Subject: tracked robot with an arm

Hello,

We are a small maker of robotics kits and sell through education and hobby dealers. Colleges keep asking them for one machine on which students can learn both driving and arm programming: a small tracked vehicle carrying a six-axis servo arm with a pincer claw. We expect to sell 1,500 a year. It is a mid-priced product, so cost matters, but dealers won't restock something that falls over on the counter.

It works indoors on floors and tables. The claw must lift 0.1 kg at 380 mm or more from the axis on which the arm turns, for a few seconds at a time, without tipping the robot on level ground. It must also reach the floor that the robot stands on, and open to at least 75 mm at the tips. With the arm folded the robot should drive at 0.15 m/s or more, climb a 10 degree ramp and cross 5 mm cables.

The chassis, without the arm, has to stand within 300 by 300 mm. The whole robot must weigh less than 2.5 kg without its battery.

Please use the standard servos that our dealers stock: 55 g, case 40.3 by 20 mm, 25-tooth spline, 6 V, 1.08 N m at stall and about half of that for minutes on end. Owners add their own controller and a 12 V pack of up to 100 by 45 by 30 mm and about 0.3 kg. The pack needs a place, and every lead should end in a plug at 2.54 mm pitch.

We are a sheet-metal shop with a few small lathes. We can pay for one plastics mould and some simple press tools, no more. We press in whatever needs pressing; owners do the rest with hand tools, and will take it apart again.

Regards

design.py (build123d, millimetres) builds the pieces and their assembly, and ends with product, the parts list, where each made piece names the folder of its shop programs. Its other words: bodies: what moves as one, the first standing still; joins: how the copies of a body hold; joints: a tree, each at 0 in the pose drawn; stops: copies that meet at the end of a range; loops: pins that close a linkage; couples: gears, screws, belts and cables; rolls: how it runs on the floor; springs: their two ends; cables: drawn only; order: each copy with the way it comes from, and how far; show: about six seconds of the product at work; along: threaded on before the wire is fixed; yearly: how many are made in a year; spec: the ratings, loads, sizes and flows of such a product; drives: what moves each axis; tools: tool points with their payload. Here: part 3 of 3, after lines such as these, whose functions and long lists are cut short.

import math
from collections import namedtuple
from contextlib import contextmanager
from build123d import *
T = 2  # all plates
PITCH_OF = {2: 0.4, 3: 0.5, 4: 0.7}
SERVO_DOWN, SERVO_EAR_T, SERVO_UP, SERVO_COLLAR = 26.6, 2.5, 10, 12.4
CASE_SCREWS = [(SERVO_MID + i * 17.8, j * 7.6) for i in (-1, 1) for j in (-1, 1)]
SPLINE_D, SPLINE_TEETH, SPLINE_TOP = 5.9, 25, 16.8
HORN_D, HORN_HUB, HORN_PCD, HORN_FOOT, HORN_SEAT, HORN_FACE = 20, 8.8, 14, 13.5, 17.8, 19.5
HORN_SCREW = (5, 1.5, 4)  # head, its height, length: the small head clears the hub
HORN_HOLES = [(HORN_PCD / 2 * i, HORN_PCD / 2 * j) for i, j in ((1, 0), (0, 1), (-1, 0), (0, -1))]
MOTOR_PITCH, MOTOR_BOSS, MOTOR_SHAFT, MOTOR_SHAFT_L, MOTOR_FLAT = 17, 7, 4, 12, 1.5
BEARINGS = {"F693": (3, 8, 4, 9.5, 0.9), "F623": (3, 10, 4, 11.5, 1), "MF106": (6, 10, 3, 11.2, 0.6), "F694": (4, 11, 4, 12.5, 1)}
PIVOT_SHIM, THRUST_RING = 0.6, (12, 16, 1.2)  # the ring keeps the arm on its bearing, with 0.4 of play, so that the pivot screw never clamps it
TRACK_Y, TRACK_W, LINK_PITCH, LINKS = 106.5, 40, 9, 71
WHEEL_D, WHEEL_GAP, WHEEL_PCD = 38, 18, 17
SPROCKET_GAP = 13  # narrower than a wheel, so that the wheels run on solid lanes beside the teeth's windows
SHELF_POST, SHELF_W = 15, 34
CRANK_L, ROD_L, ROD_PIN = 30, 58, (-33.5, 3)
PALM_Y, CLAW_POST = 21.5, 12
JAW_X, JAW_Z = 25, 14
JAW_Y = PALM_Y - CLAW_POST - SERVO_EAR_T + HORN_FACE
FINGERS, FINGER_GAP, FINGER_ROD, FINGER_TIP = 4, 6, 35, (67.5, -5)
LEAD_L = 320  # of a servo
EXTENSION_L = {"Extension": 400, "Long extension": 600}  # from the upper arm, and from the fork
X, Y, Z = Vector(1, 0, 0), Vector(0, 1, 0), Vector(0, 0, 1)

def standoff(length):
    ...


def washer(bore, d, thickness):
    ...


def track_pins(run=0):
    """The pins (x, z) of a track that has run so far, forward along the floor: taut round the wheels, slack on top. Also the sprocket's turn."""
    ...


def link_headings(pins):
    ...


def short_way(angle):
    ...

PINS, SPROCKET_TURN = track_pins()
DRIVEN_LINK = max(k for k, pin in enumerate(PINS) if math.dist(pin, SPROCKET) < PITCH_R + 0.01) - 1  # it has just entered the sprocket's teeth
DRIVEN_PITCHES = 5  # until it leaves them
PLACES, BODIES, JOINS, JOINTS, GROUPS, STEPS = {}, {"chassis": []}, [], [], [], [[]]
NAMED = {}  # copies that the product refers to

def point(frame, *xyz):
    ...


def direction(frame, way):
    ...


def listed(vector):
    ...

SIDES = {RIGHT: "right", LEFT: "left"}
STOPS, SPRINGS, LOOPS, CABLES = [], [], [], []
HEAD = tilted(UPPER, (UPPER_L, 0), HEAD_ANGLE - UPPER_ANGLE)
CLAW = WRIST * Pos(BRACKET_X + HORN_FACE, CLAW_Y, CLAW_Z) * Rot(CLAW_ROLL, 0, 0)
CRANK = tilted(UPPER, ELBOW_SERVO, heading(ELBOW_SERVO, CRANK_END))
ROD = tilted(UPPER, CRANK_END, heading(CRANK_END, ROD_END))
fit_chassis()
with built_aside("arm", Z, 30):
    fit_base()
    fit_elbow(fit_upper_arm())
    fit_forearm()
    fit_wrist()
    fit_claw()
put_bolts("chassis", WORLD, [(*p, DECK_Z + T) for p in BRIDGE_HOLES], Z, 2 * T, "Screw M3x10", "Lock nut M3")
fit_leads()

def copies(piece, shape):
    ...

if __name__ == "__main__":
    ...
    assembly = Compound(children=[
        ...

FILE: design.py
        *copies("Standoff M3x18", standoff(WHEEL_GAP)),  # Standoff M3x18
        *copies("Standoff M3x30", standoff(30)),  # Standoff M3x30
        *copies("Thrust ring", washer(*THRUST_RING)),  # Thrust ring
        *copies("Washer M3", washer(3.2, 7, 0.5)),  # Washer M3
        *copies("Washer M4", washer(4.3, 9, 0.8)),  # Washer M4
    ])

# ---------------------------------------------------------------- the product

SHEET = {"material": "aluminium 5052-H32", "finish": "aluminium"}
TURNED = {"material": "aluminium 6061-T6", "finish": "aluminium"}


def thread(d, start, end, male=False):
    return {"male": male, "d": d, "pitch": PITCH_OF[d], "from": list(start), "to": list(end)}


MADE = {
    **{name: SHEET for name in ("Deck", "Right side plate", "Left side plate", "Swing arm", "Wheel disc", "Sprocket disc", "Bridge", "Bearing ring", "Turret", "Servo shelf",
                                "Left arm plate", "Right arm plate", "Crank", "Elbow link", "Elbow head", "Roll plate", "Fork", "Wrist bracket", "Claw foot", "Palm",
                                "Drive jaw", "Idle jaw", "Finger")},
    **{name: TURNED for name in ("Road axle", "Idler axle", "Wheel hub", "Sprocket coupling", "Sprocket hub", "Base hub", "Base spacer", "Tube plug")},
    "Fork stub": {"material": "stainless steel 303", "finish": "stainless steel"},
    "Tube": {"material": "aluminium 6063-T6", "finish": "aluminium"},
    "Roll shaft": {"material": "brass C360", "finish": "brass"},
    "Spring": {"material": "spring steel", "finish": "zinc steel"},
    "Track link": {"material": "PA6", "finish": "black plastic"},
    "Track pin": {"material": "cold-heading steel C10C", "finish": "blackened steel"},
    "Middle spring": {"material": "spring steel", "finish": "zinc steel"},
}
SERVO = f"hobby servo standard 55 g, metal gears, 6 V, 1.08 N m at stall, lead {LEAD_L} mm"
EXTENSIONS = {name: f"servo extension lead {length} mm, 3 ways, 2.54 pitch, 22 AWG, 3 A" for name, length in EXTENSION_L.items()}
MOTOR = "gear motor 25 mm, 12 V, 47:1 spur gearbox, 103 rpm, 0.27 N m, Hall encoder"
BOUGHT = {
    "Servo case": {"bought": SERVO, "material": "pa6, glass-filled", "finish": "black plastic", "grams": 52.5, "threads": [thread(2, (x, y, 1.2 - SERVO_DOWN), (x, y, 5.2 - SERVO_DOWN)) for x, y in CASE_SCREWS]},
    "Servo output": {"bought": SERVO, "material": "brass", "finish": "brass", "grams": 1.7, "threads": [thread(3, (0, 0, SPLINE_TOP), (0, 0, SPLINE_TOP - 6))]},
    "Servo case screw": {"bought": SERVO, "material": "steel", "finish": "zinc steel", "grams": 0.2, "threads": [thread(2, (0, 0, 0), (0, 0, -4), male=True)]},
    "Horn": {"bought": "servo disc horn 25T, 20 mm, aluminium", "material": "aluminium", "finish": "aluminium", "grams": 1.9, "threads": [thread(3, (x, y, HORN_FACE), (x, y, HORN_FACE - T)) for x, y in HORN_HOLES]},
    "Horn screw": {"bought": "horn screw M3 x 4, cross recess, head 5 across, sold with the disc horn", "material": "steel", "finish": "blackened steel", "grams": 0.35,
                   "threads": [thread(3, (0, 0, 0), (0, 0, -HORN_SCREW[2]), male=True)]},
    "Gearmotor": {"bought": MOTOR, "material": "steel", "finish": "zinc steel", "grams": 90, "threads": [thread(3, (i * MOTOR_PITCH / 2, 0, 0), (i * MOTOR_PITCH / 2, 0, -5.5)) for i in (-1, 1)]},
    "Gearmotor shaft": {"bought": MOTOR, "material": "steel", "finish": "ground steel", "grams": 2},
    "Encoder cap": {"bought": MOTOR, "material": "ABS", "finish": "black plastic", "grams": 7},
    "Motor socket": {"bought": MOTOR, "material": "PA6", "finish": "white plastic", "grams": 0.5},
    **{f"{kind} {ring} ring": {"bought": f"flanged ball bearing {kind}ZZ, {size[0]} x {size[1]} x {size[2]}", "material": "bearing steel", "finish": "ground steel", "grams": share * grams}
       for (kind, size), grams in zip(BEARINGS.items(), (0.9, 1.8, 0.8, 2)) for ring, share in (("outer", 0.75), ("inner", 0.25))},
    **{f"6806 {ring} ring": {"bought": "ball bearing 6806ZZ, 30 x 42 x 7", "material": "bearing steel", "finish": "ground steel", "grams": grams} for ring, grams in (("outer", 16), ("inner", 9))},
    **{f"Standoff M3x{n}": {"bought": f"hexagon standoff M3 x {n}, female-female, 5.5 across flats, brass", "material": "brass", "finish": "brass", "grams": round(0.165 * n, 1),
                            "threads": [thread(3, (0, 0, 0), (0, 0, n))]} for n in (SPROCKET_GAP, SHELF_POST, WHEEL_GAP, 30)},
    "Male standoff M3x12": {"bought": "hexagon standoff M3 x 12, male-female, 5.5 across flats, brass", "material": "brass", "finish": "brass", "grams": 2.6,
                            "threads": [thread(3, (0, 0, CLAW_POST), (0, 0, CLAW_POST / 2 - 1)), thread(3, (0, 0, 0), (0, 0, -6), male=True)]},
    **{name: {"bought": "ISO4762 " + name.split()[-1], "finish": "stainless steel"} for name in PLACES if name.startswith("Screw")},
    **{name: {"bought": "ISO7380 " + name.split()[-1], "finish": "blackened steel"} for name in PLACES if name.startswith("Black screw")},
    **{name: {"bought": "ISO4026 " + name.split()[-1], "finish": "blackened steel"} for name in PLACES if name.startswith("Set screw")},
    **{name: {"bought": "ISO7380 " + name.split()[-1], "finish": "stainless steel"} for name in PLACES if name.startswith("Button screw")},
    "Pan screw M3x6": {"bought": "ISO7045 M3x6", "finish": "stainless steel"},
    "Countersunk screw M3x25": {"bought": "ISO10642 M3x25", "finish": "stainless steel"},
    "Brass rod": {"bought": f"ROD M3x{FINGER_ROD}", "material": "brass", "finish": "brass"},
    "Nut M3": {"bought": "ISO4032 M3", "finish": "stainless steel"},
    "Lock nut M3": {"bought": "ISO10511 M3", "finish": "stainless steel"},
    "Lock nut M4": {"bought": "ISO10511 M4", "finish": "stainless steel"},
    "Washer M3": {"bought": "ISO7089 M3", "finish": "stainless steel"},
    "Washer M4": {"bought": "ISO7089 M4", "finish": "stainless steel"},
    "Servo plug": {"bought": "servo lead plug, 3 ways, 2.54 pitch, 3 A", "material": "PA6", "finish": "black plastic", "grams": 0.5},
    **{f"{name} socket": {"bought": lead + ": its shrouded end", "material": "PA6", "finish": "black plastic", "grams": 0.8} for name, lead in EXTENSIONS.items()},
    **{f"{name} plug": {"bought": lead + ": its plug", "material": "PA6", "finish": "black plastic", "grams": 0.5} for name, lead in EXTENSIONS.items()},
    **{name: {"bought": "cable tie 2.5 x 100, nylon, 80 N", "material": "pa66", "finish": "natural white nylon", "grams": 0.3, "flexible": True} for name in ("Wrap tie", "Socket tie", "Fork tie")},
    "Motor plug": {"bought": "motor lead plug, 6 ways, 2.54 pitch, 3 A", "material": "PA6", "finish": "black plastic", "grams": 1},
    "Penny washer": {"bought": "large or penny washer M4, 16 x 1.2, zinc steel", "material": "steel", "finish": "zinc steel", "grams": 1.8},
    "Shim": {"bought": "shim ring 3 x 6 x 0.5, steel, DIN 988", "material": "steel", "finish": "steel", "grams": 0.08},
    "Pivot shim": {"bought": "shim ring 4 x 8 x 0.6, steel, DIN 988", "material": "steel", "finish": "steel", "grams": 0.18},
    "Thrust ring": {"bought": "flat washer 12 x 16 x 1.2, polyamide, thickness within 0.1", "material": "PA6", "finish": "black plastic", "grams": 0.12},
    "Finger spacer": {"bought": "brass round spacer M3 x 6, plain, outside 4.5", "material": "brass", "finish": "brass", "grams": 0.4},
    **{f"Spacer {n}": {"bought": f"aluminium round spacer M3 x {n}, plain, outside 6", "material": "aluminium", "finish": "aluminium", "grams": 0.055 * n} for n in (2, 3)},
}
STALL, HELD = 1.08, 0.54  # N m of a servo: at stall, and for minutes on end
ALONG_ROD = direction(ROD, X)
ELBOW_RATIO = (point(ROD, ROD_L, 0, 0) - HEAD.position).cross(ALONG_ROD).length / (ROD.position - CRANK.position).cross(ALONG_ROD).length


def servo_drive(joint, unit, count=1, ratio=1):
    return {"joint": joint, "by": NAMED[unit], "rated": round(HELD * count * ratio, 2), "peak": round(STALL * count * ratio, 2), "speed": round(430 / ratio), "brake": False}


SPROCKETS = [f"{side} sprocket" for side in SIDES.values()]
CLOSING = (0, LINKS // 2)  # a link on the floor and one on top take the angles that keep the track closed


def driven(run):
    swung = [short_way(new - old) for new, old in zip(link_headings(track_pins(run)[0]), link_headings(PINS))]
    turns = [-turn if k == DRIVEN_LINK else turn - swung[k - 1] for k, turn in enumerate(swung)]
    move = {f"{side} track {k + 1}": turn for side in SIDES.values() for k, turn in enumerate(turns) if k not in CLOSING}
    move.update(dict.fromkeys(SPROCKETS, turns[DRIVEN_LINK]))
    move.update({name: math.degrees(2 * run / WHEEL_D) for name in BODIES if name.endswith("idler") or "wheel" in name})
    return {"move": {name: round(turn, 3) for name, turn in move.items()}, "seconds": 0.02, "steady": True}


DRIVE = [driven(k * LINK_PITCH / 6) for k in range(6 * DRIVEN_PITCHES + 1)]

product = {
    "name": "Tracked chassis with six-axis servo arm",
    "yearly": 1500,
    "pieces": {**{name: {"folder": name.lower().replace(" ", "_"), **kind} for name, kind in MADE.items()}, **BOUGHT},
    "bodies": BODIES,
    "joins": JOINS,
    "joints": JOINTS,
    "stops": STOPS,
    "springs": SPRINGS,
    "loops": LOOPS,
    "couples": [{"follows": "idle jaw", "drive": "claw", "ratio": -1, "between": [NAMED["idle jaw"], NAMED["drive jaw"]]}],
    # Each sprocket draws its track by 14 links a turn, 216 mm/s at full speed; the road wheels roll on the track.
    "rolls": {"along": [1, 0, 0], "wheels": [[name, NAMED[name + " disc"]] for name in SPROCKETS], "driven_by": SPROCKETS[0]},
    "drives": [
        *[servo_drive(joint, joint) for joint in ("base", "forearm roll", "wrist pitch", "wrist roll", "claw")],
        # The servo on the left cheek gives half of the shoulder's torque
        servo_drive("shoulder", "right shoulder", count=2),
        # The linkage's least ratio, with the arm folded; it rises as the arm stretches
        servo_drive("elbow", "elbow", ratio=ELBOW_RATIO),
        *[{"joint": name, "by": NAMED[name], "rated": 0.27, "peak": 1, "speed": 618, "brake": False} for name in SPROCKETS],
    ],
    # The load is a brief one, as with all hobby servos: at worst it takes three quarters of the stall torque at shoulder and elbow.
    # The tracks are short for this arm, so the controller must keep two limits. Within them the loaded robot stands on level ground, on its springs,
    # with its centre of mass at least 18 inside the end wheels, and pitches by 3 degrees at most:
    #   ahead, the full reach of 430 needs a pack of 0.3 kg in its strap; without it the load stays within 300 of the base's axis;
    #   backward, with the elbow opened beyond 60, the shoulder stops at 10.
    "tools": [{"on": NAMED["drive jaw"], "at": listed(point(CLAW, JAW_X + 60, JAW_Y - 13, 0)), "payload_kg": 0.1}],
    # The kit has no controller or battery: every lead ends in a plug for the buyer's boards, which need these rails.
    # 6 V, 20 A, from a regulator: eight servos, each 0.5 A running and 2.5 A stalled. Each has its own pulse output, its own 3 A fuse and a
    #   three-wire 3 A lead; those of forearm roll and wrist pitch go on through an extension, those of wrist roll and claw through a long one.
    # 12 V, 6 A, from the pack through a dual H-bridge with a 3 A fuse a channel: two gearmotors, each 2.7 A stalled, on the outer pair of a six-wire lead.
    # 5 V, 20 mA, from the controller: two Hall encoders, on the four inner wires of the same leads. There is no brake or fan.
    # With every motor stalled the 12 V pack gives 17 A. It needs a 20 A fuse, 1.5 mm2 wire, and a latching stop switch of 20 A that cuts both power rails.
    "cables": CABLES,
    "order": GROUPS + STEPS[0],
    "show": [
        *DRIVE[1:],
        {"move": {"shoulder": 100, "elbow": 42, "wrist pitch": -30, "forearm roll": -19, "wrist roll": -64, "claw": 34}, "seconds": 1},
        {"move": {"claw": 8}, "seconds": 0.4},
        {"move": {"shoulder": 45, "elbow": 60, "wrist pitch": -60, "base": 35}, "seconds": 0.9},
        {"move": {"shoulder": 100, "elbow": 42, "wrist pitch": -30, "base": 70, "wrist roll": -154}, "seconds": 1},
        {"move": {"claw": 34}, "seconds": 0.4},
        {"move": {"shoulder": 120, "elbow": 100, "wrist pitch": 10, "base": 30, "forearm roll": 75}, "seconds": 0.8},
        {"move": {"shoulder": 30, "elbow": 40, "wrist pitch": 20, "wrist roll": 0, "claw": 0}, "seconds": 0.9},
        *reversed(DRIVE[:-1]),
    ],
    "spec": {"grams": 2280},
}
